A contractor that builds ground-mounted solar parks needs a solar panel installation robot. Its crews lift 41 kg modules all day and wear out their backs. The machine must drive along the rows with its own supply of modules, set each one on the rack and hold it still while two people fasten it. The crew works within arm's length of it.

The ground is soft, rutted and often wet. Machines move between sites on a low loader. The contractor repairs its own fleet, so motors, gear units and bearings must be catalogue items that a fitter can change with hand tools and a crane.

Cost matters, but a lost day costs more: this is a middle-priced machine. The maker is a small builder of special vehicles. It cannot pay for hard production dies at this volume, and two fitters assemble each machine.

| Need | Target or limit |
|---|---|
| Volume | 20 a year |
| Module | 2,384 × 1,303 × 35 mm, up to 41 kg |
| Modules on board | at least 3 |
| Module's centre when placed | 2.0 m from the machine's centreline, 0.8 to 1.5 m high, tilted up to 30° either way |
| Placing error | 10 mm |
| Size in transit, loaded | 2.25 m wide, 7.5 m long |
| Mass ready to work | 5,000 kg |
| Ground clearance | 140 mm |
| Travel | 4 km/h; 10% slope on soft soil |
| Shift | 8 h at a mean 3 kW |
| Supply | 51.2 V on board; recharged within 12 h from 230 V, 16 A |
| Weather | IP54, −10 to 45 °C |
| Stops | ISO 13849-1 category 3; a held module must not fall |
| Tool face, for the contractor's other tools | ISO 9409-1-100-6-M8 |

# The design

**What the brief asks of the structure**

A module weighs 41 × 9.81 = 402 N and has 3.1 m² of glass. It starts flat on a stack and ends tilted on a rack, so the machine must control three positions and three angles. The worst cases are a module at full stretch, a skid turn on soft soil, and a stop with a module in the air.

**1. Stack on a trailer, arm at the carrier's rear**

The carrier's deck is 2,950 mm long. A stack on it would leave 2,950 − 2,384 = 566 mm for an arm whose foot is 605 mm long, and would cover the lid over the electrics. So the modules ride on a single-axle trailer, lengthwise, because crosswise they would break the 2.25 m limit. The arm stands 420 mm ahead of the rear plate, where it reaches both stack and rack.

**2. Six axes, 2.5 m to the wrist**

A loader crane would be simpler, but the crew would have to steady a hanging module. I use a jointed arm: 175 mm from the slewing axis to the shoulder, an upper arm of 1,090 and a forearm of 1,235.

The stack decides the reach. Its near edge is 1,506 mm from the slewing axis, so the gripper's hub must get at least 2,183 mm out to land all four outer cups on glass. Over the lowest module this arm reaches 2,402 mm. A 2,100 mm arm would stop at 1,980.

Complete arms can be bought, but rarely with joints that the contractor can repair from catalogue parts. I build the arm round bought servo motors and cycloidal reducers.

**3. Torque at each joint**

The gripper is estimated at 18 kg. The module's centre can lie 0.30 m off the hub and 0.43 m beyond the wrist centre.

| Axis | Motor × ratio, less losses | Lasting torque | Module and gripper need |
|---|---|---|---|
| A1 | 26 × 144 | 3,000 N m | about 170 on a 10% slope |
| A2 | 26 × 189 | 4,180 | 1,610 |
| A3 | 13 × 160 | 1,770 | 980 |
| A4, A5 | 3.6 × 100 | 290 | 264 |
| A6 | 3.6 × 70 | 210 | 121, module only |

For A5: 41 × 9.81 × √(0.43² + 0.30²) + 18 × 9.81 × 0.3 = 264 N m. That is close, and the hand adds a little. What A2 and A3 have left must carry the arm itself. Added up piece by piece, castings by their drawn volume and bought parts by their listed weight, A2 bears the upper arm and its covers, 73 kg at 0.47 m, the elbow and its drives, 77 kg at 1.25, forearm and wrist, 38 kg at 2.21, and cables and screws, an estimated 11 kg at 1.3. That makes 229 kg m, or 2,250 N m of the 2,570 it has left. Section 6 puts the arm's centre further out, which is safe for tipping. Only 8% of A2's torque is spare, but that would carry an arm 14% heavier, so A2 keeps its ratio; a higher one would cost speed. A3 bears 77 × 0.16 + 38 × 1.12 and about 3 for cables and screws: 58 kg m, or 570 N m of the 790 it has left.

Base, column and upper arm are ductile iron. From the elbow outward the castings are A356 aluminium, because weight there loads every joint behind it. At its slimmest, 700 mm from the shoulder, the upper arm is 204 × 100 mm with rounded corners and 11 mm walls; A2's peak of 8,400 N m would put about 35 MPa there.

**4. Holding glass without dropping it**

Four 130 mm suction cups stand at 1,600 × 640 mm, with a fifth under the hub. At 0.6 bar the outer four pull 4 × 0.0133 m² × 60,000 = 3,190 N, eight times the weight. With the module upright and friction of 0.3 they still hold 2.4 times. Each cup has its own check valve, and a 5 l tank lies between pump and valves.

The hub sits 200 mm off the middle of the cups, which carries them further over the stack. Aluminium tubes and printed nylon corners keep the frame light. The camera stands 722 mm from the hub, so it looks past the module's edge at 652 mm.

**5. Eight driven wheels**

Four of these tyres would carry about 1,075 kg each on average, and the arm over the rear would push that pair past their 1,200 kg rating. Eight carry about 540 kg on average, with an estimated worst of 880. Skid steering needs no steered axles.

One 8 kW geared motor a side drives four wheels through ANSI 100 chain. Whole, even numbers of links set the 682.6 mm wheel pitch, so no cranked links are needed.

- Speed: 253°/s on 630 mm tyres is 5.0 km/h.
- Slope: 2 × 1,500 / 0.315 = 9,520 N, against 7,990 N for 10% plus 8% rolling resistance.
- Chain: at 4,200 N m a side, two chains leave an 86.4 mm radius sprocket with 24 kN each if they share evenly. The working load is 30 kN.

**6. Weight kept low**

Two 25 mm frame plates, a 25 mm belly plate and a 16 mm deck floor make a closed steel box. Belly plate (362 kg), floor (369) and batteries (250) alone hold 981 × 0.62 = 608 kg m about the tyre line. Module and gripper at full stretch take about 136, and the arm, estimated at 540 kg with its centre 1 m out, about 205. Over the rear, where the arm stands 146 mm behind the last axle, the same three hold about 1,100 kg m against about 800.

A thermoformed HDPE hull keeps mud off the chains. Its screws bear on steel sleeves in wide holes, so the plastic can slide as it grows.

**7. Power, stops and cables**

Two 15.36 kWh packs give 30.7 / 3 = 10.2 h. An inverter makes 400 V for the arm. Electrics stand in an aluminium hood with filtered fans.

The hood's service panels have a screw every 153 mm. Squeezed from 3 to 2 mm, their 35 mm wide foam gasket pushes back with about 0.05 × 35 = 1.75 N/mm, and a strip of the 3 mm sheet as wide bows 1.75 × 153⁴ / (384 × 70,000 × 79) = 0.45 mm, less than half of the squeeze. With screws 611 mm apart it would lift off. The arm's five covers lie on 1.5 mm foam, squeezed to 1 mm; the longest span of a turned rim, 184 mm at the shoulder, bows 0.2 mm. The rear cover's four screws still need washers: its foam pushes with about 0.05 × 16,600 = 830 N, and the heads grip only 0.35 mm of nylon round each sleeve.

The hood's lid isn't tight yet. Its screws stand up to 340 mm apart and its 40 mm wide gasket pushes back with about 2 N/mm, so by the same sum its rim bows 2 × 340⁴ / (384 × 70,000 × 90) = 11 mm, against 1.5 mm of squeeze. One more screw midway between each two brings that down to 0.7 mm.

Stop buttons, a radio stop, radars and a front safety edge feed a two-channel safety controller. The drives brake, then lose torque and supply after 0.5 s. The vacuum stays on.

Cables pass through the hollow A1, A4 and A5 reducers in tubes bonded to the slow outputs, clear of the fast input shafts. A duct on the connector box leads them into the arm's base; without it they would cross 80 mm in the rain. Hoses loop outside the shoulder and elbow. A conduit to the gripper has a slack bow for the wrist's three axes.

**Making twenty a year**

- Arm castings: sand-cast, then machined on their seats and holes. Patterns suit this volume; dies do not.
- Frame, deck and trailer: laser-cut plate and sawn stock, welded. Deck skins are 3 mm 5052 with few bends.
- Round covers, gear case, axles and axle housings: turned.
- Gears: hobbed 16MnCr5, case-hardened, ground in the bore.
- Gripper corners and boxes: sintered PA12, since every corner differs and none needs a mould.
- Bought: motors, reducers, bearings, chains, tyres, batteries, switchgear, cups, trailer axle and springs.

**Assembly and service**

1. Weld the frame and set it into the hull.
2. Fit axle housings, shimmed taper bearings, axles and sprockets; then motors, chains, tensioners and wheels.
3. Lower in the batteries; screw down pedestal and deck floor.
4. Mount the electrics on the open floor, then lower the welded hood over them. A bead of silicone, run in from below, closes the 1 mm between the floors and the skirts. The hood's lid and panels close once all is wired.
5. Press gears onto the loose reducer shafts at the bench, so that no press force passes through a bearing. Crane the column and its base onto two pins, bed the connector box and its duct in silicone, then build the arm outward from there.
6. Fit the gripper and conduit; couple the trailer.

Chains are tightened through a hatch in the deck floor, under the hood's lid.

**Check against the brief**

| Target | Verdict |
|---|---|
| 41 kg module | to be tested; all six axes hold by the sums, A2, A4 and A5 with less than a tenth to spare; weigh the first arm and gripper to confirm A2 to A5 |
| 3 modules | met; the lowest is picked near full stretch |
| Placing range | reach met; about 2,100 of 2,326 mm from the shoulder at worst; the 30° tilts aren't shown until the gripper's clearance from forearm and carrier is worked out |
| 10 mm error | to be tested |
| Size | met: 2.00 × 6.58 m of 2.25 × 7.5, gripper parked crosswise |
| Mass | not shown: the 4,536 kg declared is only 9% under 5,000; add up the pieces, then weigh the first machine |
| Clearance | not shown: 157 mm under the drain valves, against 140, but on unloaded tyres; if load squashes them by over 17 mm, the valves must be shorter |
| Travel | speed met, 5.0 km/h against 4; the slope holds by the sum at 8% rolling resistance, to be tested on soft soil |
| Shift | met with new, warm packs: 10.2 h against 8; their charge at −10 °C and with age is to be worked out |
| Supply and recharge | met: 51.2 V; 600 Ah / 55 A = 10.9 h, which leaves an hour for the taper; missed below 0 °C, where LiFePO4 mustn't be charged: the packs need heaters |
| IP54, temperature | IP54 missed as drawn, temperature to be tested; the lid's screws stand up to 340 mm apart, so it can lift off its gasket between them and needs twice as many, the arm's rear cover needs washers, and the fans need filters rated IP54; by the sums the gaskets of the arm's covers and the service panels stay squeezed between their screws, which a spray test must prove |
| Stops | missed: the stop circuit is two-channel as drawn, to be validated, but a blow of the gripper against forearm or hull could still drop a module; how long the cups hold without power is to be tested, and whether the radars see the crew beside the arm in time is to be worked out |
| Tool face | met: six M8 on 100 mm, 63 mm bore, 8 mm pin |
| Volume and price | processes suit 20 a year; not costed |

Three weak spots stay open. Changing a battery, or the bearings of a first or last wheel, whose axle screw it covers, means taking off the arm, then the hood and the floor above the battery. Whether the contractor can bear that lost time must be asked; there is no answer yet. If one pair of wheels takes 60% of a skid turn, its chain sees 29 of 30 kN; a larger share would overload it. Either the inverters cap each motor at 30,000 × 0.0864 = 2,590 N m, if a skid turn can do with that, or chains and sprockets must take 49 kN. Only the controller keeps the wide gripper off forearm and hull. A blow there could knock a module onto the crew, so a separate safety-rated channel must watch the joints' positions and halt the arm in time; this may take a second encoder on each. No arm joint gives its full speed and full torque together.

The model that follows doesn't have the joints' safety channel, the lid's added screws, the rear cover's washers, rated fan filters, battery heaters or a cure for the chains yet, and all six hold up its release. Still to be worked out are the channel's sensors, their place on each of the six joints, and how far the arm runs on before it stops.

design.py (build123d, millimetres) builds the pieces and their assembly, and ends with product, the parts list, where each made piece names the folder of its shop programs. Its other words: bodies: what moves as one, the first standing still; joins: how the copies of a body hold; joints: a tree, each at 0 in the pose drawn; couples: gears, screws, belts and cables; rolls: how it runs on the floor; cables: drawn only; order: each copy with the way it comes from, and how far; show: about six seconds of the product at work; along: threaded on before the wire is fixed; yearly: how many are made in a year; spec: the ratings, loads, sizes and flows of such a product; drives: what moves each axis; tools: tool points with their payload. Part 1 of 7:

FILE: design.py
"""Solar panel installation robot: an eight-wheeled carrier, a six-axis arm, a vacuum gripper and a module trailer."""

import functools
import math
from bisect import bisect
from collections import defaultdict, namedtuple
from itertools import accumulate

from build123d import *


# ---------------------------------------------------------------- Deck (y = 0 at its rear plate)
DECK_HALF, DECK_LENGTH, DECK_CORNER = 760, 2950, 155
SKIRT_Z, DECK_Z, HUMP_Z, ROOF_Z = 770, 975, 1010, 1230
HUMP_TOP, HUMP_FOOT = 350, 400
BUTTRESS_Y, BUTTRESS_WIDTH, WALL_Y = 690, 110, 1275
SKIN, SKIN_RADIUS, FLOOR, REAR_FLANGE = 3, 4, 16, 62
INNER_HALF, REAR_HALF = DECK_HALF - SKIN, DECK_HALF - DECK_CORNER
FAN_Z, FAN_PITCH, FAN_COUNT, FAN_HOLES = 1116, 138, 9, 105
FANS = [((k - FAN_COUNT // 2) * FAN_PITCH, FAN_Z) for k in range(FAN_COUNT)]
BOARD_Y, BOARD_Z = (1655, 2910), (785, 1075)  # the white service panels
SWITCH_PANEL = (1475, 980)
ROOF_SCREWS = [(1440, 1185), (2860, 1185)]
LID, LID_Y, LID_LAP, LID_GASKET, LID_GAP, LID_RIB, LID_RIB_Y = (1060, 1500), 2110, 40, 5, 3.5, 40, (-400, 0, 400)
PANEL_LAP, PANEL_GASKET, PANEL_GAP, DRIP_RAIL, SOCKET_PANEL = 35, 3, 2, 20, (2720, 960)
SKIRT_POST, POST_Y, POST_X, POST_SCREW_Z = (40, 12, 90), (220, 590, 950, 1340), 700, (795, 845)
FLOOR_SEAM_Y = 825  # between the pedestal's floor and the deck's
RECEIVER, RECEIVER_WALL, RECEIVER_Z = 70, 9, 825  # takes a 2 inch square bar, SAE J684
RING_Z, RADAR_Z, RADAR_HOLES = 826, 922, 140
GRAB_SPAN, GRAB_HEIGHT, GRAB_D, GRAB_RADIUS, GRAB_AT = 330, 58, 16, 32, (325, 50)
REAR_SCREWS = [(s * x, z) for s in (1, -1) for x, z in [*[(x, z) for x in (245, 270, 295) for z in (885, 915, 945)], (96, 805), (267, 805), (440, 805), (460, 942)]]
EDGE_SCREWS = [(s * 572, z) for s in (1, -1) for z in (800, 872, 945)]
ANTENNAS = [(620, 1750), (-620, 1750)]
STOP_BUTTONS, MAIN_SWITCH, CHARGE_INLET, RESET_BUTTON = [(620, 1130), (-620, 1130)], (440, 1130), (260, 1130), (-440, 1130)  # front plate
OUTLET, OUTLETS, FRONT_RADARS, SAFETY_EDGE = (280, 150), [(x, 985) for x in (-495, -165, 165, 495)], [(560, 835), (-560, 835)], (840, 835)  # front plate
SIDE_BUTTON, STOP_RECEIVER = (420, 885), (-660, 2250)  # left skirt beside the arm, and roof

# ---------------------------------------------------------------- Hull and frame
HULL_WALL, HULL_FLOOR_Z, HULL_TOP_Z, SHELF_Z, HULL_SEAL = 7, 173, 774, 672, 4
HULL_REAR, HULL_FRONT, REAR_SLOPE, FRONT_SLOPE = 40, 2915, 26, 14
TUB_HALF, TUB_DRAFT, HULL_HALF, SIDE_SLOPE, HULL_CORNER, HULL_RADIUS = 432, 2.6, 735, 20, 80, 50
WELL_HALF, WELL_RADIUS, WELL_RIM = 1098, 40, 40
FRAME_HALF, FRAME_PLATE, RAIL_Z, RAIL, HITCH_PLATE = 392, 25, 775, (80, 30), 10
RAIL_X, RAIL_Y = FRAME_HALF + FRAME_PLATE / 2, (70, 2860)
BELLY_Y, BULKHEAD_Y, BULKHEAD_Z = (370, 2720), 2735, 260
BELLY_Z = HULL_FLOOR_Z + HULL_WALL
BELLY_TOP = BELLY_Z + FRAME_PLATE
TIE_BAR_Y = (1240, 1885, 2810)
HULL_SCREWS = [(s * 330, y) for s in (1, -1) for y in (430, 1160, 1960, 2670)]
DRAINS, DRAIN_D, HULL_SLEEVE, HITCH_SLEEVE = [(0, 1240), (0, 1890)], 25, 16, 20
DECK_SCREW_Y, PEDESTAL_SCREW_Y = (1340, 1620, 1900, 2290), (170, 280, 560, 680)
HITCH_BOLTS = [(s * 75, v) for s in (1, -1) for v in (-30, 110, 300, 400)]  # up the rear slope from the tow tube
TOW_TUBE, TOW_WALL, TOW_Z, BALL_Y, BALL_Z, BALL_D = 60, 5, 345, -200, 440, 50.8  # 2 inch hitch ball
BALL_SLEEVE = TOW_TUBE - 2 * TOW_WALL - 0.3  # stands in the tow tube, round the ball's shank
SOCKET_V = 300
SOCKET_BOLTS = [(s * 32, SOCKET_V) for s in (1, -1)]

# ---------------------------------------------------------------- Running gear (along an axle: distance from the centre plane)
CHAIN_PITCH, ROLLER_D, CHAIN_HEIGHT, CHAIN_PLATES, SPROCKET_TEETH = 31.75, 19.05, 30, 10, 17  # ANSI 100 roller chain
SPROCKET_R = CHAIN_PITCH / 2 / math.sin(math.pi / SPROCKET_TEETH)
SPROCKET_OD, SPROCKET_HUB, TOOTH_WIDTH, SPROCKET_RINGS = 185, (130, 76), 17.5, (286, 334)
CHAIN_ROWS = [ring + TOOTH_WIDTH / 2 for ring in SPROCKET_RINGS]
CHAIN_LINKS = {"Wheel chain": 60, "Short chain": 32, "Long chain": 46}  # whole, even numbers of links set the centres
WHEEL_PITCH, SHORT_RUN, LONG_RUN = ((links - SPROCKET_TEETH) * CHAIN_PITCH / 2 for links in CHAIN_LINKS.values())
TYRE_D, TYRE_X, LUGS, LUG_HEIGHT = 630, 620, 22, 15
MIDDLE_Y = 1590
AXLES = [((k - 1.5) * WHEEL_PITCH, 0) for k in range(4)]
GEARMOTOR_X = (SHORT_RUN**2 - LONG_RUN**2) / (2 * WHEEL_PITCH)
GEARMOTOR = (GEARMOTOR_X, math.sqrt(SHORT_RUN**2 - (GEARMOTOR_X + WHEEL_PITCH / 2) ** 2))
CHAIN_RUNS = [(AXLES[0], AXLES[1], 1), (AXLES[1], GEARMOTOR, 0), (GEARMOTOR, AXLES[2], 1), (AXLES[2], AXLES[3], 0)]
AXLE_D, AXLE_SHOULDER, BEARING_OD, BEARING_WIDTH, BEARING_AT = 60, 70, 95, 23, (377, 555)  # 32012 bearings
SHIM, SHIM_D = 1, 75  # DIN 988 rings beside the spacer, chosen for each axle to give 0.02 to 0.08 of end play
HOUSING_D, HOUSING_END, HOUSING_FLANGE, HOUSING_PCD, GROMMET_D, GROMMET_AT = 112, 590, 180, 150, 128, 436
HUB_FACE, WHEEL_PCD = 614, 114.3  # five-bolt wheel face
KEY_AT, KEY_LENGTH, KEY_HEIGHT, KEY_SUNK = 332, 80, 11, 7  # DIN 6885 key 18 x 11
SPLINES, SPLINE_ROOT, SPLINE_TIP, SPLINE_WIDTH = 8, 56, 65, 10  # ISO 14, on the traction motors
TENSIONER_D, TENSIONER_ENDS, TENSIONER_SHARES, TENSIONER_SOCKET, JACK_LENGTH = 70, (274, 364), (0.65, 0.4, 0.65, 0.35), 25, 150
JACK_ANGLE, JACK_GAP, JACK_SCREWS = (150, 120, 15), 10, [(55, 60), (-55, 60)]  # length, legs and wall of the jack screws' bracket
GEARMOTOR_FEET = [(s * 118, z) for s in (1, -1) for z in (115, 245)]
BATTERY, BATTERY_Y, BATTERY_HOLES_X = (510, 680, 260), (790, 2330), 200

# ---------------------------------------------------------------- Arm
A1_Y, FOOT_Z = 420, 1035
A2_OUT, A2_UP, UPPER_ARM, A4_UP, FOREARM, A6_OUT = 175, 575, 1090, 50, 1235, 185
LINK_RISE, FOREARM_DIP = 31, 2  # the parked pose
FOOT_HALF, FOOT_TAIL, FOOT_THICK = 240, 365, 30
FOOT_BOLTS = [(sx * x, sy * y) for sx in (1, -1) for sy in (1, -1) for x, y in ((208, 150), (150, 208))]
FOOT_PINS, FOOT_CABLE_Y, BOX_SCREWS = [(205, 205), (-205, -205)], 310, [(173, 310), (-173, 310)]
ARM_PLATE, ARM_PLATE_HALF, ARM_PLATE_Y, PLATE_GAP = 40, 265, (-260, 390), 3
WEB_Y, WEB_X, WEB, TOW_LUG = (A1_Y - 200, A1_Y + 200), 180, 25, (140, 68)
A1_FACE, LINK_FACE, A4_FACE, WRIST_SEAM, A5_FACE, A6_FACE = 157, 120, 550, 290, 54, 166  # the reducers' output faces, and the wrist's joint
A1_MOTOR_FACE, A2_MOTOR_FACE, A4_MOTOR_FACE, COVER_FACE, HAND_SIDE = 325, 153, 445, 120, 80
ELBOW_FRONT, ELBOW_REAR, ELBOW_TOP, ELBOW_PADS = 490, -200, 175, (100, 330)
A5_MOTOR_BACK, WRIST_RADII = 195, (90, 80)
OUTLET_Y, LOOP_PITCH = -76, 48  # the hoses leave the column behind the upper arm's sweep
LOOP_HOLES, LINK_CLIPS, CLIP_FACE, LINK_MID = [(368, OUTLET_Y + s * LOOP_PITCH / 2) for s in (-1, 1)], (340, 560), 130, 183
ELBOW_HOLES, HOSE_D, COLUMN_WAY = [(270, 90), (316, 90)], 36, (388, -68)
WAY_HOLES = {0: (9, 0, 16), 1: (12, -13, 2), 2: (12, 13, 2), **{k: (5, 7 * k - 31.5, -12) for k in range(3, 7)}}  # data cable, two motor cables, four resolver cables
BREATHERS, PLUG_PITCH, PLUG_LENGTH, FLANGE_DOWEL = [(340, y) for y in (5, 45, 85)], 1.5, 10, (0, -40)
FLANGE_D, FLANGE_PCD, FLANGE_BORE = 125, 100, 63  # ISO 9409-1-100-6-M8
FIT, WIDE_FIT, LEAD_IN = 0.04, 0.12, 0.6  # clearance of the small and the large pilots, and their chamfer
COVER_GASKET, COVER_GAP = 1.5, 1  # foam under the arm's covers, free and squeezed

Reducer = namedtuple("Reducer", "flange pilot length front back nose step case_pcd case_count case_m out_d out_pcd out_angles out_m bore shaft reach ratio kg")
Guide = namedtuple("Guide", "d wall length seal seal_width")
Motor = namedtuple("Motor", "frame length pilot pcd m flange shaft reach rotor kg name")
Gear = namedtuple("Gear", "module teeth width bore")
evenly = lambda count, first=0: tuple(first + 360 * k / count for k in range(count))

# Cycloidal reducers: depths are taken back from the output face
R1 = Reducer(420, 340, 110, 28, 58, 366, 9, 392, 16, 12, 300, 220, evenly(10), 16, 80, 100, 32, 45, 72)
R2 = Reducer(345, 280, 125, 18, 45, 286, 8, 316, 12, 12, 250, 180, evenly(10), 16, 0, 40, 119, 126, 48)
R3 = Reducer(240, 196, 104, 16, 37, 198, 8, 218, 12, 10, 170, 130, evenly(10), 12, 0, 0, 0, 160, 23)
R4 = Reducer(236, 176, 68, 15, 35, 196, 7, 218, 8, 8, 160, 112, evenly(6), 10, 26, 38, 19, 50, 13)
R5 = Reducer(180, 140, 62, 10, 26, 148, 5, 164, 12, 6, 134, 114, (60, 90, 120, 240, 270, 300), 8, 20, 30, 33, 67, 6.3)
R6 = Reducer(150, 112, 58, 6, 20, 112, 4, 134, 12, 5, 100, 44, evenly(6), 8, 0, 0, 0, 70, 3.8)
GUIDES = {R1: Guide(60, 3, 181, 80, 8), R4: Guide(24, 1.5, 108, 35, 7), R5: Guide(18, 1.5, 97, 0, 0)}  # the tubes that keep the cables off the fast input shafts, and their oil seals
BIG = Motor(155, 290, 130, 165, 10, 14, 28, 55, 95, 24, "AC servo motor 400 V 5 kW 26 N m, 5000 rpm at most, with shaft seal, O-ring, resolver and 24 V brake 36 N m")
MIDDLE = Motor(130, 172, 110, 145, 8, 12, 24, 50, 78, 11, "AC servo motor 400 V 3 kW 13 N m, 4500 rpm at most, with shaft seal, O-ring, resolver and 24 V brake 20 N m")
SMALL = Motor(80, 115, 70, 90, 5, 8, 16, 35, 48, 3.2, "AC servo motor 400 V 1 kW 3.6 N m, 6000 rpm at most, with shaft seal, O-ring, resolver and 24 V brake 5 N m")
PINION, A1_GEAR, A2_GEAR = Gear(3, 20, 27, BIG.shaft), Gear(3, 64, 25, R1.shaft), Gear(3, 30, 25, R2.shaft)
A4_PINION, A4_GEAR = Gear(1.5, 24, 17, SMALL.shaft), Gear(1.5, 48, 15, R4.shaft)
apart = lambda a, b: a.module * (a.teeth + b.teeth) / 2
A1_OFFSET, A2_OFFSET, A4_OFFSET = apart(PINION, A1_GEAR), apart(PINION, A2_GEAR), apart(A4_PINION, A4_GEAR)
BELT_PITCH, PULLEY_TEETH, PULLEY_WIDTH, PULLEY_AT, BELT_WIDTH, BELT_TRAVEL = 5, (24, 36), 22, 7, 15, 5  # HTD 5M
KEYS = {16: (5, 2.3), 24: (8, 3.3), 28: (8, 3.3), 30: (8, 3.3), 38: (8, 3.3), 40: (12, 3.3), 60: (18, 4.4), 100: (14, 3.8)}  # DIN 6885: width, depth in the hub

# Outer bodies of the castings, as rows of x, y0, y1, z0, z1, fullness, parting
COLUMN_NECK = [(312, -182, 50, -178, 118, 2.6, 0), (360, -176, 38, -170, 88, 3.2, 0), (420, -236, 8, -160, 70, 4.5, 0), (490, -312, -6, -146, 66, 6, 0), (580, -330, -20, -130, 62, 6, 0)]
UPPER_ARM_ROWS = [(-166, -166, 166, 127, 236, 4.5, LINK_MID), (150, -146, 146, 127, 236, 4, LINK_MID), (380, -118, 118, 130, 234, 3.6, LINK_MID), (700, -102, 102, 132, 232, 3.4, LINK_MID),
                  (950, -116, 116, 129, 234, 4, LINK_MID), (UPPER_ARM + 125, -125, 125, 127, 236, 4.5, LINK_MID)]
ELBOW_ROWS = [(ELBOW_REAR - 2, -100, 140, -182, 64, 5, 0), (-80, -128, 150, -188, 70, 4.5, 0), (60, -135, 158, -186, 72, 4, 0), (220, -108, 165, -160, 92, 3, 0), (400, -71, 169, -122, 117, 2.2, 0),
              (ELBOW_FRONT + 2, -70, 170, -119, 119, 2, 0)]
WRIST_ROWS = [(-WRIST_SEAM - 4, -99, 99, -98, 98, 2, 0), (-270, -104, 97, -97, 97, 2.1, 0), (-240, -113, 89, -93, 93, 2.6, 0), (-195, -115, 66, -87, 87, 3, 0), (-152, -115, 22, -80, 80, 3, 0),
              (-122, -115, -42, -76, 76, 3, 0), (-92, -115, -84, -74, 74, 3, 0)]

# ---------------------------------------------------------------- Gripper (z from the tool flange toward the module)
CUP_SPAN, CUP_WIDTH, HUB_OFFSET, CUP_LIP, CUP_D = 1600, 640, 200, 235, 130
CUPS = [(HUB_OFFSET + sx * CUP_SPAN / 2, sy * CUP_WIDTH / 2) for sx in (1, -1) for sy in (1, -1)]
ADAPTER, HUB_PLATE, HUB_GAP, CHEEK_R, CHEEK_BOLTS, CHEEK_BOLT_Z = 18, 6, 60, (100, 165), (115, 133, 151), 55
HUB_FRONT, CHEEK, HUB_SCREWS = ADAPTER + 2 * HUB_PLATE + HUB_GAP, 8, (110, 133, 156)
SPOKE, TIE, STRUT, TUBE_WALL = 40, 25, 20, 2
SPOKE_Z, SPOKE_SHORT, PLUG_BOLTS, TUBE_EXIT = (50, 128), 62, (16, 40), 135
BLOCK_D, BLOCK_Z, TIE_OUT, TIE_Z, TIE_SHORT, TIE_SCREW = 76, (100, 165), 26.5, 135, 8, 46
STEM_SEAT, PORT_Z = 208, 196
NUT_SEAT = BLOCK_Z[0] + 20  # floor of the recess for a stem's lock nut
CAN_D, CAN_PCD = 104, 124
VALVE_BOX, VALVE_BOX_AT, VALVE_LID = (165, 72, 72), (5, 88), 30
OUTRIGGER_X, APEX, CAMERA_Y, STRUT_BOLTS = 250, (22, -650, 22), -722, (-85, -115)
CLAMP_AT, CLAMP_BOLTS, TRUMPET_LUG, TRUMPET_HOLES = 170, (32, 26), 54, [(18, 15), (-18, 15)]
CONDUIT_D, CONDUIT_END, PROTECTORS, HOLDERS = 54, 346, (180, 315), [(380, -20), (-270, -180)]

# ---------------------------------------------------------------- Trailer (y = 0 at the rear of the stack)
MODULE, MODULE_COUNT = (1303, 2384, 35), 3
TRAILER_YAW, HITCH_Y = 2, 3270
BED_HALF, BED_Z, BED_Y, BED_RAIL, CROSS_BAR = 750, 485, (-57, 2492), (30, 80), (40, 60)
BED_INNER = BED_HALF - BED_RAIL[0]
CROSS_Y, REAR_BAR_Y, REAR_BOLT_X = (820, 1620, 2440), 10, 390
RUNNER, RUNNER_SCREW_X = (200, 9), 690
TONGUE, TONGUE_Y, COUPLER_BOLTS = 60, (1600, 3130), (3020, 3095)
TONGUE_Z = BED_Z - RUNNER[1] - CROSS_BAR[1] - TONGUE / 2
TRAILER_AXLE_Y, TRAILER_TYRE_D, TRAILER_TYRE_X, TRAILER_HUB_FACE, AXLE_TUBE = 1030, 520, 852, 858, 50
SPRING_X, SPRING_EYES, SPRING_EYE_Z, SPRING_WIDTH, SPRING_THICK = BED_HALF - 15, 300, 362, 45, 18
SHACKLE, SHACKLE_LEAN, SHACKLE_PLATE, SHACKLE_BLOCK = 70, 15, 6, 30  # at each spring's rear eye
GUARD_X, GUARD_HALF, GUARD_Z, GUARD_BOLTS = (772, 935), 262, (472, 625), [(805, 495), (878, 495)]
LAMP, LAMP_AT = (145, 60, 95), (832, 135, 420)
GUIDE_D, GUIDE_Z, GUIDE_Y, GUIDE_BOLTS, LATCH_FROM_END = 38, 512, (260, 2700), (600, 2300), 90

# ---------------------------------------------------------------- Electrics in the front housing: length, width, height, middle, sockets, whether these are on top
Unit = namedtuple("Unit", "length width height x y ports top", defaults=(0, False))
CONTROLLER, INVERTER, CHARGER = Unit(660, 520, 390, -370, 2610, 13), Unit(520, 380, 240, 380, 2680, 4), Unit(300, 200, 110, 515, 2130, 4)
COMPUTER, CONVERTER, SAFETY = Unit(260, 200, 90, -580, 2080, 13), Unit(200, 120, 70, 190, 2250, 4), Unit(220, 100, 110, -280, 2190, 13)
PUMP, TANK, PORT_HEIGHT = Unit(240, 140, 180, -570, 1500), Unit(300, 150, 165, -520, 1750), 16
TRACTION = [Unit(210, 160, 85, 580, y, 8) for y in (1480, 1740)]
ISOLATOR, FUSE, MINUS_BAR = Unit(130, 80, 100, -270, 1900, 4, True), Unit(190, 70, 55, -55, 1900, 6, True), Unit(230, 50, 45, 215, 1900, 7, True)
CONTACTORS = [Unit(150, 80, 110, x, 2010, 5, True) for x in (-280, -75)]
DRIVE_FUSES, FUSE_BOX = Unit(160, 70, 55, 150, 2010, 5, True), Unit(130, 60, 50, -40, 2220, 8, True)
EARTH_BAR, EARTH_LUG = Unit(160, 50, 40, 570, 1900, 6, True), 1.5
FLOOR_EARTH, PEDESTAL_EARTH, HOOD_EARTH = (715, 1900), (300, 760), (400, 880)  # earth studs, masked against the coat
STOP_BOARD, STOP_BOARD_AT, STANDOFF = (140, 90), (-50, 2125), 10
STOP_PLUGS = {"J1": (-54, -35), "J2": (4, -35), "J3": (36, -35), "J4": (-54, 35), "J5": (-8, 35), "J6": (16, 35), "J7": (40, 35)}
VALVE_BOARD, VALVE_BOARD_X, MANIFOLD_X = (64, 50), 30, -36
HATCH, DUCT_Y, DUCT_Z = (560, 480), 1000, 880


# ================================================================ Modelling aids
CUT = Mode.SUBTRACT
STANDING = (Align.CENTER, Align.CENTER, Align.MIN)
PITCH = {3: 0.5, 4: 0.7, 5: 0.8, 6: 1, 8: 1.25, 10: 1.5, 12: 1.75, 16: 2, 20: 2.5}
CLEAR = {3: 3.4, 4: 4.5, 5: 5.5, 6: 6.6, 8: 9, 10: 11, 12: 13.5, 16: 17.5, 20: 22}
X, Y, Z = Vector(1, 0, 0), Vector(0, 1, 0), Vector(0, 0, 1)
sin, cos, tan = (lambda a, f=f: f(math.radians(a)) for f in (math.sin, math.cos, math.tan))


def facing(origin, normal, along=None):
    normal = Vector(normal)
    return Plane(origin, along or (Y if abs(normal.X) > 0.9 else X), normal)


def level(z, way=1):
    return facing((0, 0, z), Z * way)


def polar(r, angle):
    return r * cos(angle), r * sin(angle)


def circle(pcd, angles):
    return [polar(pcd / 2, a) for a in angles]


def corners(x, y, at=(0, 0)):
    return [(at[0] + sx * x, at[1] + sy * y) for sx in (1, -1) for sy in (1, -1)]


def on(plane, points=((0, 0),), lift=0):
    """A place for each point of a plane or frame."""
    frame = plane.location if isinstance(plane, Plane) else plane
    return [frame * Pos(x, y, lift) for x, y in points]


def outline(points, plane=Plane.XY):
    """A face through (x, y), or (x, y, r) where the corner is rounded."""
    spots, runs = [Vector(p[0], p[1]) for p in points], []
    for k, point in enumerate(points):
        here = spots[k]
        if len(point) < 3 or not point[2]:
            runs.append([here])
            continue
        a, b = (spots[k - 1] - here).normalized(), (spots[(k + 1) % len(spots)] - here).normalized()
        half = a.get_angle(b) / 2
        reach = point[2] / tan(half)
        runs.append([here + a * reach, here + (a + b).normalized() * (point[2] / sin(half) - point[2]), here + b * reach])
    edges = []
    for run, after in zip(runs, runs[1:] + runs[:1]):
        if len(run) == 3:
            edges.append(Edge.make_three_point_arc(*run))
        if (after[0] - run[-1]).length > 1e-5:
            edges.append(Edge.make_line(run[-1], after[0]))
    face = Face(Wire(edges))
    return plane * (face if face.normal_at().Z > 0 else -face)


def folded(points, t, r, plane=Plane.XY):
    """The section of a bent sheet: points run along one face, the metal lies to their left, r is the inside radius."""
    spots = [Vector(*p) for p in points]
    ways = [(b - a).normalized() for a, b in zip(spots, spots[1:])]
    near, far = [], []
    for spot, a, b in zip(spots, ways[:1] + ways, ways + ways[-1:]):
        turn, other = a.cross(b).Z, spot + Z.cross(a + b) * (t / (1 + a.dot(b)))
        bent = abs(turn) > 1e-6
        near.append((spot.X, spot.Y, bent * (r + t * (turn > 0))))
        far.append((other.X, other.Y, bent * (r + t * (turn < 0))))
    return outline(near + far[::-1], plane)


def around(a, b, ra, rb, plane=Plane.XY):
    """The outline that a belt would take round two circles."""
    a, b = Vector(*a), Vector(*b)
    way = (b - a).normalized()
    sides = [way.rotate(Axis.Z, s * math.degrees(math.acos((ra - rb) / (b - a).length))) for s in (1, -1)]
    return plane * Face(Wire([Edge.make_three_point_arc(a + sides[0] * ra, a - way * ra, a + sides[1] * ra), Edge.make_line(a + sides[1] * ra, b + sides[1] * rb),
                              Edge.make_three_point_arc(b + sides[1] * rb, b + way * rb, b + sides[0] * rb), Edge.make_line(b + sides[0] * rb, a + sides[0] * ra)]))


def block(xs, ys, zs, mode=Mode.ADD, frame=Pos()):
    with Locations(frame * Pos(sum(xs) / 2, sum(ys) / 2, sum(zs) / 2)):
        Box(*(abs(b - a) for a, b in (xs, ys, zs)), mode=mode)


def rods(d, zs, points=((0, 0),), mode=Mode.ADD, plane=Plane.XY):
    with Locations(*on(plane, points, min(zs))):
        Cylinder(d / 2, abs(zs[1] - zs[0]), align=STANDING, mode=mode)


def ring(od, bore, zs, mode=Mode.ADD, plane=Plane.XY):
    lathed([(bore / 2, zs[0]), (od / 2, zs[0]), (od / 2, zs[1]), (bore / 2, zs[1])], mode, plane)


def lathed(points, mode=Mode.ADD, plane=Plane.XY):
    """Revolves (radius, z) points about the plane's normal."""
    revolve(outline(points, Plane(plane.origin, plane.x_dir, -plane.y_dir)), Axis(plane.origin, plane.z_dir), mode=mode)


def half(width):
    return -width / 2, width / 2


def punched(d, points):
    """Round holes in a sketch."""
    with Locations(*points):
        Circle(d / 2, mode=CUT)


# Machined features cut the piece and are noted with it, so that its programs take the same sizes.
def note(builder, kind, plane, points, **sizes):
    if not hasattr(builder, "cuts"):
        builder.cuts, builder.blank = [], builder.part
    builder.cuts += [dict(kind=kind, at=tuple(plane.from_local_coords((x, y, 0))), normal=tuple(plane.z_dir), along=tuple(plane.x_dir), **sizes) for x, y in points]


def drilled(builder, plane, points, d, depth, kind="drill"):
    note(builder, kind, plane, points, d=d, depth=depth)
    rods(d, (-depth, 0), points, CUT, plane)


def tapped(builder, plane, points, m, depth, through=False, pitch=None):
    pitch = pitch or PITCH[m]
    note(builder, "tap", plane, points, d=m, depth=depth, through=through, pitch=pitch)
    rods(m, (-depth, 0), points, CUT, plane)
    if not through:
        rods(round(m - pitch, 1), (-depth - 3 * pitch, 0), points, CUT, plane)


def seat(builder, plane, d, height, inner=0, fit=None, at=(0, 0)):
    """Clears all that stands above the plane between two diameters. fit: "bore" or "spigot", the wall that is a pilot."""
    note(builder, "seat", plane, [at], d=d, height=height, inner=inner, fit=fit)
    wall = [(d / 2, height - LEAD_IN), (d / 2 + LEAD_IN, height)] if fit == "bore" else [(d / 2, height)]
    core = [(inner / 2 - LEAD_IN, height), (inner / 2, height - LEAD_IN), (inner / 2, 0)] if fit == "spigot" else [(0, height), (0, 0)]
    lathed([(d / 2, 0), *wall, *core], CUT, Plane(on(plane, [at])[0]))


def pocket(builder, plane, size, r, height, at=(0, 0)):
    """Clears a rounded rectangle above the plane."""
    note(builder, "pocket", plane, [at], size=size, r=r, height=height)
    (x0, x1), (y0, y1) = ((c - s / 2, c + s / 2) for c, s in zip(at, size))
    extrude(outline([(x0, y0, r), (x1, y0, r), (x1, y1, r), (x0, y1, r)], plane), height, plane.z_dir, mode=CUT)


def chamfered(outer, inner, edge):
    """The half section through (diameter, z) steps that both rise in z, with its square outside corners chamfered."""
    loop, profile = [Vector(d / 2, z) for d, z in [*outer, *(inner or [(0, outer[0][1]), (0, outer[-1][1])])[::-1]]], []
    for k, here in enumerate(loop):
        a, b = (here - loop[k - 1]).normalized(), (loop[(k + 1) % len(loop)] - here).normalized()
        spots = [here - a * edge, here + b * edge] if here.X > 0 and a.cross(b).Z > 0.99 else [here]
        profile += [(round(p.X, 4), round(p.Y, 4)) for p in spots]
    return profile


def turned(builder, outer, inner=None, edge=0.5):
    builder.profile = chamfered(outer, inner, edge)
    lathed(builder.profile)


def finished(builder):
    piece = builder.part
    piece.cuts, piece.blank, piece.profile = getattr(builder, "cuts", []), getattr(builder, "blank", piece), getattr(builder, "profile", None)
    return piece


def tube_radius(w, wall):
    """Steel tube has round corners; the thin aluminium tube has none."""
    return min(wall * 1.5, w / 6) if wall > TUBE_WALL else 0


def box_tube(w, h, wall, xs):
    """Rectangular tube along x, w across and h high."""
    r = tube_radius(w, wall)
    for inset, mode in ((0, Mode.ADD), (wall, CUT)):
        a, b, corner = w / 2 - inset, h / 2 - inset, max(r - inset, 0)
        extrude(outline([(-a, -b, corner), (a, -b, corner), (a, b, corner), (-a, b, corner)], Plane.YZ.offset(xs[0])), xs[1] - xs[0], X, mode=mode)


def section(x, y0, y1, z0, z1, n, mid, slope):
    """The outline across x: y0 to y1 wide at height mid, z0 to z1 high; n is 2 for an ellipse, 6 for nearly square. Both halves lean in by slope, the draft."""
    y, width, edges = (y0 + y1) / 2, (y1 - y0) / 2, []
    for high in (z1 - mid, z0 - mid):
        lean = min(slope * abs(high), 0.6 * width)
        turns = [k * math.pi / 200 for k in range(201)]
        rise = [abs(math.sin(t)) ** (2 / n) if 0 < k < 200 else 0 for k, t in enumerate(turns)]
        fine = [(y + (width - lean * r) * math.copysign(abs(math.cos(t)) ** (2 / n), math.cos(t)), mid + high * r) for t, r in zip(turns, rise)]
        run = [0, *accumulate(math.dist(a, b) for a, b in zip(fine, fine[1:]))]
        spots = [(bisect(run, s := run[-1] * k / 12) - 1, s) for k in range(1, 12)]
        points = [fine[0], *([u + (v - u) * (s - run[i]) / (run[i + 1] - run[i]) for u, v in zip(fine[i], fine[i + 1])] for i, s in spots), fine[-1]]
        ways = [Vector(0, -lean, way * high).normalized() * (run[-1] / 12) for way in (1, -1)]
        edges.append(Edge.make_spline([Vector(x, *p) for p in points], ways, parameters=list(range(13)), scale=False))
    return Wire(edges)


def barrel(row, depth):
    """Rows that close an end as a barrel about z, which narrows at its tip for draft."""
    x, y0, y1, z0, z1, n, mid = row
    y, out = (y0 + y1) / 2, []
    for f in (0.12, 0.2, 0.3, 0.4, 0.5, 0.6, 0.7, 0.8, 0.87, 0.93, 0.97, 0.99, 1):
        fz = 1 - (1 - f) ** 4 * 1.3
        out.append((x + depth * (1 - math.sqrt(1 - f * f)), y + (y0 - y) * f, y + (y1 - y) * f, mid + (z0 - mid) * fz, mid + (z1 - mid) * fz, n, mid))
    return out


def even(rows):
    """Rows at even steps, on curves that pass through the given ones and never overshoot them."""
    steps = [math.hypot(b[0] - a[0], max(abs(v - u) for u, v in zip(a[1:5], b[1:5]))) for a, b in zip(rows, rows[1:])]
    rates = [[(v - u) / h for u, v in zip(a, b)] for a, b, h in zip(rows, rows[1:], steps)]
    slopes = [rates[0], *([2 * p * q / (p + q) if p * q > 0 else 0 for p, q in zip(a, b)] for a, b in zip(rates, rates[1:])), rates[-1]]
    out, count = [], min(max(round(sum(steps) / 30), 12), 40)
    for i in range(count):
        s, k = i * sum(steps) / (count - 1), 0
        while k < len(steps) - 1 and s > steps[k]:
            s, k = s - steps[k], k + 1
        t, h = s / steps[k], steps[k]
        out.append([(1 + 2 * t) * (1 - t) ** 2 * a + t * (1 - t) ** 2 * h * p + t * t * (3 - 2 * t) * b + t * t * (t - 1) * h * q for a, b, p, q in zip(rows[k], rows[k + 1], slopes[k], slopes[k + 1])])
    return out


def body(rows, wall=0, barrels=None, draft=1.5):
    """A smooth solid along x through the rows; with a wall, the room inside it. barrels: the radii that close its two ends."""
    pairs = lambda rows: [(rows[max(k - 1, 0)], rows[min(k + 1, len(rows) - 1)]) for k in range(len(rows))]
    if wall:
        rows = [(r[0], *(r[i] + wall * math.hypot(1, (b[i] - a[i]) / (b[0] - a[0])) * (1 if i % 2 else -1) for i in range(1, 5)), *r[5:]) for r, (a, b) in zip(rows, pairs(rows))]
    if barrels:
        first, last = (rows[0][0] + wall, *rows[0][1:]), (rows[-1][0] - wall, *rows[-1][1:])
        rows = barrel(first, barrels[0] - wall) + rows[1:-1] + barrel(last, wall - barrels[1])[::-1]
    rows = even(rows)
    steep = [min(math.hypot(1, max(abs(b[1] - a[1]), abs(b[2] - a[2])) / (b[0] - a[0])), 4) for a, b in pairs(rows)]
    return Solid.make_loft([section(*r, tan(draft) * s) for r, s in zip(rows, steep)])


def drum(r, mid, ends, at=(0, 0), edge=0, mode=Mode.ADD):
    """A cast boss along z: radius r at the parting, with 2 degrees of draft to each end."""
    points = [(0, ends[0]), (r - (mid - ends[0]) * tan(2), ends[0], edge), *[(r, mid)] * (ends[0] < mid < ends[1]), (r - (ends[1] - mid) * tan(2), ends[1], edge), (0, ends[1])]
    lathed(points, mode, facing((*at, 0), Z))


def frustum(lower, upper):
    """The solid between two flat polygons whose edges are parallel."""
    quads = [[lower[k - 1], lower[k], upper[k], upper[k - 1]] for k in range(len(lower))]
    return Solid(Shell([Face(Wire.make_polygon(points)) for points in (lower[::-1], upper, *quads)])).fix()


# ================================================================ Standard parts
CAP_HEADS = {3: (5.5, 2.5), 4: (7, 3), 5: (8.5, 4), 6: (10, 5), 8: (13, 6), 10: (16, 8), 12: (18, 10), 16: (24, 14), 20: (30, 17)}
BUTTON_HEADS = {4: (7.6, 2.2, 2.5), 5: (9.5, 2.75, 3), 6: (10.5, 3.3, 4), 8: (14, 4.4, 5)}
HEXAGONS = {5: (8, 3.5, 4.7, 6.2), 6: (10, 4, 5.2, 7), 8: (13, 5.3, 6.8, 9.2), 10: (16, 6.4, 8.4, 11.4), 12: (18, 7.5, 10.8, 14.4), 16: (24, 10, 14.8, 19), 20: (30, 12.5, 18, 24)}  # flats, head, nut, lock nut
WASHERS = {6: (6.4, 1.6), 12: (13, 2.5)}  # bore, thickness


def hexagon(flats, zs, mode=Mode.ADD):
    extrude(outline(circle(flats / cos(30), evenly(6)), level(zs[0])), zs[1] - zs[0], Z, mode=mode)


@functools.cache
def make_standard(name):
    """Screws, nuts, washers and pins, by their catalogue names."""
    norm, size = name.split()
    d, length = (*map(float, size.lstrip("M").split("x")), 0)[:2]
    with BuildPart() as part:
        shank = [(0, -length), (d / 2 - 0.5, -length), (d / 2, 0.5 - length), (d / 2, 0)]
        if norm == "ISO4762":
            head, key = CAP_HEADS[d]
            lathed([*shank, (head / 2, 0), (head / 2, 0.9 * d), (0.44 * head, d), (0, d)])
            hexagon(key, (0.45 * d, d), CUT)
        elif norm == "ISO7380":
            head, height, key = BUTTON_HEADS[d]
            lathed([*shank, (head / 2, 0), (head / 2, 0.15 * height), (0.42 * head, 0.55 * height), (0.33 * head, 0.85 * height), (0.62 * key, height), (0, height)])
            hexagon(key, (0.4 * height, height), CUT)
        elif norm == "TAPPING":
            lathed([(0, -length), (0.1 * d, -length), (d / 2, 0.8 * d - length), (d / 2, 0), (0.95 * d, 0), (0.95 * d, 0.48 * d), (0.63 * d, 0.83 * d), (0, 0.83 * d)])
            block(half(d), half(0.2 * d), (0.4 * d, d), CUT)
            block(half(0.2 * d), half(d), (0.4 * d, d), CUT)
        elif norm == "ISO4017":
            lathed([*shank, (0, 0)])
            hexagon(HEXAGONS[d][0], (0, HEXAGONS[d][1]))
        elif norm in ("ISO4032", "ISO7040"):
            flats, _, nut, lock = HEXAGONS[d]
            hexagon(flats, (0, nut))
            rods(0.9 * flats, (0, lock if norm == "ISO7040" else nut))
            rods(d, (0, lock), mode=CUT)
        elif norm == "ISO7089":
            ring(2 * d, WASHERS[d][0], (0, WASHERS[d][1]))
        elif norm == "CLINCH":
            lathed([(3, -0.9), (4.35, -0.9), (4.35, 0), (5.5, 0), (5.5, 4), (3, 4)])
        elif norm == "ISO2338":
            lathed([(0, 0), (0.4 * d, 0), (d / 2, 0.1 * d), (d / 2, length - 0.1 * d), (0.4 * d, length), (0, length)])
    return part.part


CLINCH_HOLE, PILOT, SHEET_PILOT, DEVICE_HOLE = 8.7, 3.8, 3.9, 22.3  # for an M6 self-clinching nut, a thread-forming screw of 4.8 in plastic and in sheet, and a 22 mm device
SLEEVES, SLEEVE_D = [(6, 8), (6, 10), (8, 10), (12, 37), (20, BALL_SLEEVE)], {6: 9, 8: 12, 12: 18, 20: 30}  # screw and length; outside diameters


def make_sleeve(m, length):
    """Keeps a screw from crushing a printed piece or a tube."""
    with BuildPart() as sleeve:
        ring(SLEEVE_D[m], m + 0.5, (0, length))
    return sleeve.part


# ================================================================ Hull and frame
def rear_y(z, inset=0):
    return HULL_REAR + (RAIL_Z - z) * tan(REAR_SLOPE) + inset / cos(REAR_SLOPE)


def front_y(z, inset=0):
    return HULL_FRONT - (RAIL_Z - z) * tan(FRONT_SLOPE) - inset / cos(FRONT_SLOPE)


SLOPE = facing((0, rear_y(TOW_Z), TOW_Z), (0, -cos(REAR_SLOPE), -sin(REAR_SLOPE)))  # outside of the hull's rear wall; its y runs up the slope
SIDES = [facing((0, MIDDLE_Y, TYRE_D / 2), X * s, Y * s) for s in (1, -1)]  # right and left running gear; z runs out along the axles


@functools.cache
def hull_body(wall=0, top=HULL_TOP_Z):
    """A boat with cut corners and a well for the wheels on each side, less a wall."""
    def boat(z):
        a, b, x = rear_y(z, HULL_RADIUS), front_y(z, HULL_RADIUS), HULL_HALF - (HULL_TOP_Z - z) * tan(SIDE_SLOPE) - HULL_RADIUS / cos(SIDE_SLOPE)
        cut = HULL_CORNER * (z - 100) / (HULL_TOP_Z - 100)
        right = [(x - cut, a), (x, a + cut), (x, b - cut), (x - cut, b)]
        return [(x, y, z) for x, y in right + [(-x, y) for x, y in right[::-1]]]

    def well(z, s):
        x, reach = TUB_HALF + WELL_RADIUS + (z - HULL_FLOOR_Z) * tan(TUB_DRAFT), WELL_HALF + SHELF_Z - WELL_RADIUS - z
        return [(s * u, MIDDLE_Y + v, z) for u, v in ((x, -reach), (1000, -reach), (1000, reach), (x, reach))][::s]

    with BuildPart() as core:
        add(frustum(boat(HULL_FLOOR_Z + HULL_RADIUS), boat(900)).offset_3d([], HULL_RADIUS - WELL_RIM, kind=Kind.ARC))
        add([frustum(well(0, s), well(SHELF_Z - WELL_RADIUS, s)).offset_3d([], WELL_RADIUS + WELL_RIM, kind=Kind.ARC) for s in (1, -1)], mode=CUT)
    with BuildPart() as shape:
        add(core.part.solid().offset_3d([], WELL_RIM - wall, kind=Kind.ARC))
        split(bisect_by=level(top), keep=Keep.BOTTOM)
    return shape.part


def make_hull():
    with BuildPart() as hull:
        add(hull_body(0, RAIL_Z - HULL_SEAL))
        add(hull_body(HULL_WALL, HULL_TOP_Z + 10), mode=CUT)
        for side in SIDES:
            drilled(hull, side.offset(GROMMET_AT + 12), AXLES, GROMMET_D + 0.1, 30)
        drilled(hull, level(HULL_FLOOR_Z, -1), [(x, -y) for x, y in HULL_SCREWS], HULL_SLEEVE + 12, HULL_WALL)  # wide, for the plastic's growth
        drilled(hull, level(HULL_FLOOR_Z, -1), [(x, -y) for x, y in DRAINS], DRAIN_D, HULL_WALL)
        drilled(hull, SLOPE, HITCH_BOLTS, HITCH_SLEEVE + 4, HULL_WALL)
        drilled(hull, SLOPE, [(0, SOCKET_V)], 20, HULL_WALL)
    return finished(hull)


def make_hull_seal():
    """Foam strip that sticks to the floors, and which the hull's rim squeezes by a third."""
    with BuildPart() as seal:
        add(hull_body(0, RAIL_Z + HULL_SEAL / 2))
        add(hull_body(HULL_WALL, HULL_TOP_Z + 10), mode=CUT)
        split(bisect_by=level(RAIL_Z - HULL_SEAL))
    return seal.part


def make_hull_washer():
    """Its sleeve takes the screw's force, so that the hull can slide above it."""
    with BuildPart() as washer:
        turned(washer, [(HULL_SLEEVE, -HULL_WALL), (HULL_SLEEVE, 0), (48, 0), (48, 4)], [(CLEAR[10], -HULL_WALL), (CLEAR[10], 4)], edge=0.3)
    return finished(washer)


def make_hitch_sleeve():
    """Clamps the hitch plate to the nose plate steel on steel."""
    with BuildPart() as sleeve:
        ring(HITCH_SLEEVE, 13, (-HULL_WALL, 0))
    return sleeve.part


def make_drain_valve():
    with BuildPart() as valve:
        lathed([(1, -16), (4, -16), (DRAIN_D / 2, -3), (DRAIN_D / 2 + 0.3, 0), (DRAIN_D / 2 + 0.3, HULL_WALL), (20, HULL_WALL), (20, HULL_WALL + 2), (9, HULL_WALL + 2), (9, -2)])
    return valve.part


def tensioner_at(k):
    """The middle of the shoe that bears on the upper run of a chain."""
    (a, b, _), share = CHAIN_RUNS[k], TENSIONER_SHARES[k]
    dx, dy = polar(SPROCKET_R + CHAIN_HEIGHT / 2 + TENSIONER_D / 2, math.degrees(math.atan2(b[1] - a[1], b[0] - a[0])) + 90)
    return a[0] + (b[0] - a[0]) * share + dx, a[1] + (b[1] - a[1]) * share + dy


HOUSING_SCREWS, JACK_RISE = circle(HOUSING_PCD, evenly(6)), TENSIONER_D / 2 + JACK_GAP
BATTERY_HOLES = corners(BATTERY_HOLES_X, BATTERY[1] / 2 + 30)


def make_frame_plate():
    """Drawn as seen from the right, about the middle of the axle line."""
    low, high, inset = BELLY_Z + 15, RAIL_Z - RAIL[1], HULL_WALL + 14
    with BuildPart() as plate:
        with BuildSketch():
            edge = [(rear_y(low, inset), low, 80), (front_y(low, inset), low, 50), (front_y(high, inset + 25), high), (rear_y(high, inset), high)]
            add(outline([(y - MIDDLE_Y, z - TYRE_D / 2, *r) for y, z, *r in edge]))
            punched(HOUSING_D + 0.5, AXLES)
            punched(50, [(s * GEARMOTOR[0], GEARMOTOR[1]) for s in (1, -1)])  # for the motor sprocket's screw
        extrude(amount=FRAME_PLATE)
        tapped(plate, level(FRAME_PLATE), [(x + u, v) for x, _ in AXLES for u, v in HOUSING_SCREWS], 12, FRAME_PLATE, through=True)
        jacks = {(round(s * x + u, 3), round(y + JACK_RISE + v, 3)) for s in (1, -1) for x, y in map(tensioner_at, range(len(CHAIN_RUNS))) for u, v in JACK_SCREWS}
        tapped(plate, level(FRAME_PLATE), sorted(jacks), 16, FRAME_PLATE, through=True)
    return finished(plate)


def make_frame_rail():
    with BuildPart() as rail:
        block(RAIL_Y, half(RAIL[0]), (-RAIL[1], 0))
        tapped(rail, Plane.XY, [(y, 0) for y in PEDESTAL_SCREW_Y], 16, RAIL[1], through=True)
        tapped(rail, Plane.XY, [(y, 0) for y in DECK_SCREW_Y], 8, RAIL[1], through=True)
    return finished(rail)


def make_belly_plate():
    """Closes the frame to a box below, and takes the wheels' bending moments across it."""
    with BuildPart() as plate:
        with BuildSketch():
            with Locations((0, sum(BELLY_Y) / 2)):
                Rectangle(2 * FRAME_HALF, BELLY_Y[1] - BELLY_Y[0])
            punched(60, DRAINS)
        extrude(amount=FRAME_PLATE)
        tapped(plate, level(FRAME_PLATE), HULL_SCREWS + [(u, y + v) for y in BATTERY_Y for u, v in BATTERY_HOLES], 10, FRAME_PLATE, through=True)
    return finished(plate)


def make_bulkhead():
    """Closes the frame's box at the front."""
    with BuildPart() as plate:
        block(half(2 * FRAME_HALF), (BULKHEAD_Z, RAIL_Z - RAIL[1]), (0, FRAME_PLATE))
    return finished(plate)


def make_tie_bar():
    with BuildPart() as bar:
        block(half(2 * RAIL_X - RAIL[0]), *map(half, RAIL))
    return finished(bar)


def make_drive_tray():
    with BuildPart() as tray:
        with BuildSketch():
            RectangleRounded(540, 520, 15)
            RectangleRounded(120, 300, 30, mode=CUT)
        extrude(amount=FRAME_PLATE)
        tapped(tray, level(FRAME_PLATE), [(s * z, s * (GEARMOTOR[0] + x)) for s in (1, -1) for x, z in GEARMOTOR_FEET], 16, FRAME_PLATE, through=True)
    return finished(tray)


def make_nose_plate():
    with BuildPart() as plate:
        with BuildSketch():
            with Locations((0, 148)):
                Rectangle(2 * FRAME_HALF, 556)
            punched(30, [(0, SOCKET_V)])
        extrude(amount=FRAME_PLATE)
        tapped(plate, level(FRAME_PLATE), HITCH_BOLTS, 12, FRAME_PLATE, through=True)
    return finished(plate)


def make_hitch_plate():
    with BuildPart() as plate:
        with BuildSketch():
            with Locations((0, 182)):
                RectangleRounded(200, 484, 20)
            punched(CLEAR[12], HITCH_BOLTS)
            punched(20, [(0, SOCKET_V)])
        extrude(amount=HITCH_PLATE)
        tapped(plate, level(HITCH_PLATE), SOCKET_BOLTS, 6, HITCH_PLATE, through=True)
    return finished(plate)


TOW_LENGTH = rear_y(TOW_Z, -HITCH_PLATE) - BALL_Y

def make_tow_tube():
    """From the ball's axis to the hitch plate."""
    with BuildPart() as tube:
        box_tube(TOW_TUBE, TOW_TUBE, TOW_WALL, (-45, TOW_LENGTH + TOW_TUBE))
        split(bisect_by=facing((TOW_LENGTH, 0, 0), (cos(REAR_SLOPE), 0, sin(REAR_SLOPE)), Y), keep=Keep.BOTTOM)
        drilled(tube, level(TOW_TUBE / 2), [(0, 0)], 20.5, TOW_TUBE)
    return finished(tube)


def make_trailer_socket():
    with BuildPart() as socket:
        extrude(around((-32, 0), (32, 0), 12, 12), 6, Z)
        lathed([(0, 0), (24, 0), (24, 42), (27, 42), (27, 52, 5), (0, 52)])
        rods(CLEAR[6], (0, 6), [(32, 0), (-32, 0)], CUT)
    return socket.part


# ================================================================ Pedestal of the arm
PEDESTAL_Z = (RAIL_Z + FRAME_PLATE, FOOT_Z - ARM_PLATE)
BUMPER, BUMPER_HALF, STAY_X, FLOOR_HALF = 6, 480, 200, INNER_HALF - 1


def make_arm_plate():
    with BuildPart() as plate:
        with BuildSketch(level(-ARM_PLATE)):
            with Locations((0, sum(ARM_PLATE_Y) / 2)):
                RectangleRounded(2 * ARM_PLATE_HALF, ARM_PLATE_Y[1] - ARM_PLATE_Y[0], 20)
            punched(70, [(0, FOOT_CABLE_Y)])
        extrude(amount=ARM_PLATE)
        tapped(plate, Plane.XY, FOOT_BOLTS, 20, ARM_PLATE, through=True)
        drilled(plate, Plane.XY, FOOT_PINS, 16, ARM_PLATE, "ream")
    return finished(plate)


def make_cross_web():
    with BuildPart() as web:
        with BuildSketch():
            foot, top, height = RAIL_X + 38, ARM_PLATE_HALF - 12, PEDESTAL_Z[1] - PEDESTAL_Z[0]
            add(outline([(-foot, 0), (foot, 0), (foot, 30, 20), (top, height), (-top, height), (-foot, 30, 20)]))
            punched(70, [(110, 110), (-110, 110)])
        extrude(amount=WEB / 2, both=True)
    return finished(web)


def make_long_web():
    with BuildPart() as web:
        with BuildSketch():
            Rectangle(WEB_Y[1] - WEB_Y[0] - WEB, PEDESTAL_Z[1] - PEDESTAL_Z[0])
            SlotOverall(200, 90, mode=CUT)
        extrude(amount=WEB / 2, both=True)
    return finished(web)


def post_notches(ys):
    """In a floor's sketch, for the posts that the skirts are screwed to."""
    with Locations(*[(s * INNER_HALF, y) for s in (1, -1) for y in ys]):
        Rectangle(2 * SKIRT_POST[1], SKIRT_POST[0], mode=CUT)


def make_pedestal_floor():
    """Spreads the arm's foot onto the rails, and ties the tow lugs to them."""
    cut, rear = REAR_HALF - SKIN * math.sqrt(2) - 1.5, SKIN + BUMPER
    right = [(RECEIVER / 2, WEB_Y[0] - WEB / 2), (RECEIVER / 2, rear), (BUMPER_HALF, rear), (BUMPER_HALF, rear + 5), (cut + rear + 5, rear + 5), (FLOOR_HALF, FLOOR_HALF - cut), (FLOOR_HALF, FLOOR_SEAM_Y - 1)]
    with BuildPart() as floor:
        with BuildSketch():
            add(outline(right + [(-x, y) for x, y in right[::-1]]))
            post_notches([y for y in POST_Y if y < FLOOR_SEAM_Y])
            punched(120, [(0, A1_Y)])  # drains the room between the webs
        extrude(amount=FRAME_PLATE)
        drilled(floor, level(FRAME_PLATE), [(s * RAIL_X, y) for s in (1, -1) for y in PEDESTAL_SCREW_Y], CLEAR[16], FRAME_PLATE)
        tapped(floor, level(FRAME_PLATE), [PEDESTAL_EARTH], 6, 14)
    return finished(floor)


def make_tow_lug():
    """Stands on the pedestal's floor behind a cut corner; the tow ring screws into it."""
    with BuildPart() as lug:
        block(half(TOW_LUG[0]), (PEDESTAL_Z[0], PEDESTAL_Z[0] + TOW_LUG[1]), (0, FRAME_PLATE))
        tapped(lug, level(FRAME_PLATE), [(0, RING_Z)], 20, FRAME_PLATE, through=True)
    return finished(lug)


def make_skirt_post():
    """x runs up from the rails' level."""
    width, thick, height = SKIRT_POST
    with BuildPart() as post:
        block((0, height), half(width), (-thick, 0))
        tapped(post, Plane.XY, [(z - RAIL_Z, 0) for z in POST_SCREW_Z], 6, thick, through=True)
    return finished(post)


def make_bumper_plate():
    with BuildPart() as plate:
        with BuildSketch():
            with Locations((0, 870)):
                RectangleRounded(2 * BUMPER_HALF, 184, 8)
            with Locations((0, RECEIVER_Z)):
                RectangleRounded(RECEIVER + 0.1, RECEIVER + 0.1, 9, mode=CUT)
        extrude(amount=BUMPER)
        tapped(plate, level(BUMPER), REAR_SCREWS, 6, BUMPER, through=True)
    return finished(plate)


def make_bumper_stay():
    with BuildPart() as stay:
        block((SKIN + BUMPER, WEB_Y[0] - WEB / 2), (PEDESTAL_Z[0], 945), half(BUMPER))
    return finished(stay)


def make_receiver():
    with BuildPart() as tube:
        box_tube(RECEIVER, RECEIVER, RECEIVER_WALL, (-50, WEB_Y[0] - WEB / 2))
        drilled(tube, facing((-28, RECEIVER / 2, 0), Y), [(0, 0)], 16.5, RECEIVER)  # for a 5/8 inch hitch pin
    return finished(tube)


# ================================================================ Running gear
def keyway(bore, zs, way=0):
    width, depth = KEYS[bore]
    block((0, bore / 2 + depth), half(width), zs, CUT, Rot(0, 0, way))


def shaft_key(d, zs):
    """The key of a bought shaft."""
    width, depth = KEYS[d]
    block((0, d / 2 + depth - 0.3), half(width - 0.1), zs)


def make_axle_housing():
    (inboard, outboard), bore, middle = BEARING_AT, BEARING_OD - 0.02, BEARING_OD - 9  # N7
    with BuildPart() as housing:
        turned(housing, [(HOUSING_FLANGE, inboard), (HOUSING_FLANGE, FRAME_HALF), (HOUSING_D, FRAME_HALF), (HOUSING_D, HOUSING_END)],
               [(bore, inboard), (bore, inboard + BEARING_WIDTH), (middle, inboard + BEARING_WIDTH), (middle, outboard), (bore, outboard), (bore, HOUSING_END)])
        drilled(housing, level(inboard, -1), HOUSING_SCREWS, CLEAR[12], FRAME_HALF - inboard)
    return finished(housing)


def make_bearing_inner():
    with BuildPart() as race:
        turned(race, [(77, 0), (77, BEARING_WIDTH)], [(AXLE_D, 0), (AXLE_D, BEARING_WIDTH)], edge=1)
    return race.part


def make_bearing_outer():
    with BuildPart() as race:
        turned(race, [(BEARING_OD, 0), (BEARING_OD, BEARING_WIDTH)], [(85, 0), (85, 1.5), (77.1, 1.5), (77.1, BEARING_WIDTH - 1.5), (85, BEARING_WIDTH - 1.5), (85, BEARING_WIDTH)], edge=0.7)
    return race.part


def make_bearing_spacer():
    with BuildPart() as spacer:
        ends = BEARING_AT[0] + BEARING_WIDTH + SHIM, BEARING_AT[1]
        turned(spacer, [(AXLE_SHOULDER, z) for z in ends], [(AXLE_D + 0.2, z) for z in ends])
    return finished(spacer)


def make_bearing_shim():
    with BuildPart() as shim:
        ring(SHIM_D, AXLE_D + 0.2, (0, SHIM))
    return shim.part


def shaft_seal(shaft, od, width):
    """DIN 3760, with its lip toward z = 0."""
    r, rim = shaft / 2, od / 2
    with BuildPart() as seal:
        lathed([(r, 0.6 * width), (r + 0.15 * (rim - r), 0.2 * width), (r + 0.35 * (rim - r), 0.8 * width), (rim - 0.3 * (rim - r), 0.8 * width), (rim - 0.3 * (rim - r), 0), (rim, 0), (rim, width), (r, width)])
    return seal.part


def make_axle_seal():
    return shaft_seal(AXLE_SHOULDER, BEARING_OD, 10)


def make_grommet():
    with BuildPart() as grommet:
        lathed([(HOUSING_D / 2 - 1, -10), (GROMMET_D / 2, -10), (GROMMET_D / 2, 6), (GROMMET_D / 2 + 8, 6), (GROMMET_D / 2 + 8, 10), (HOUSING_D / 2 - 1, 10)])
    return grommet.part


FLANGE_PLATE, AXLE_NOSE = 15, 64
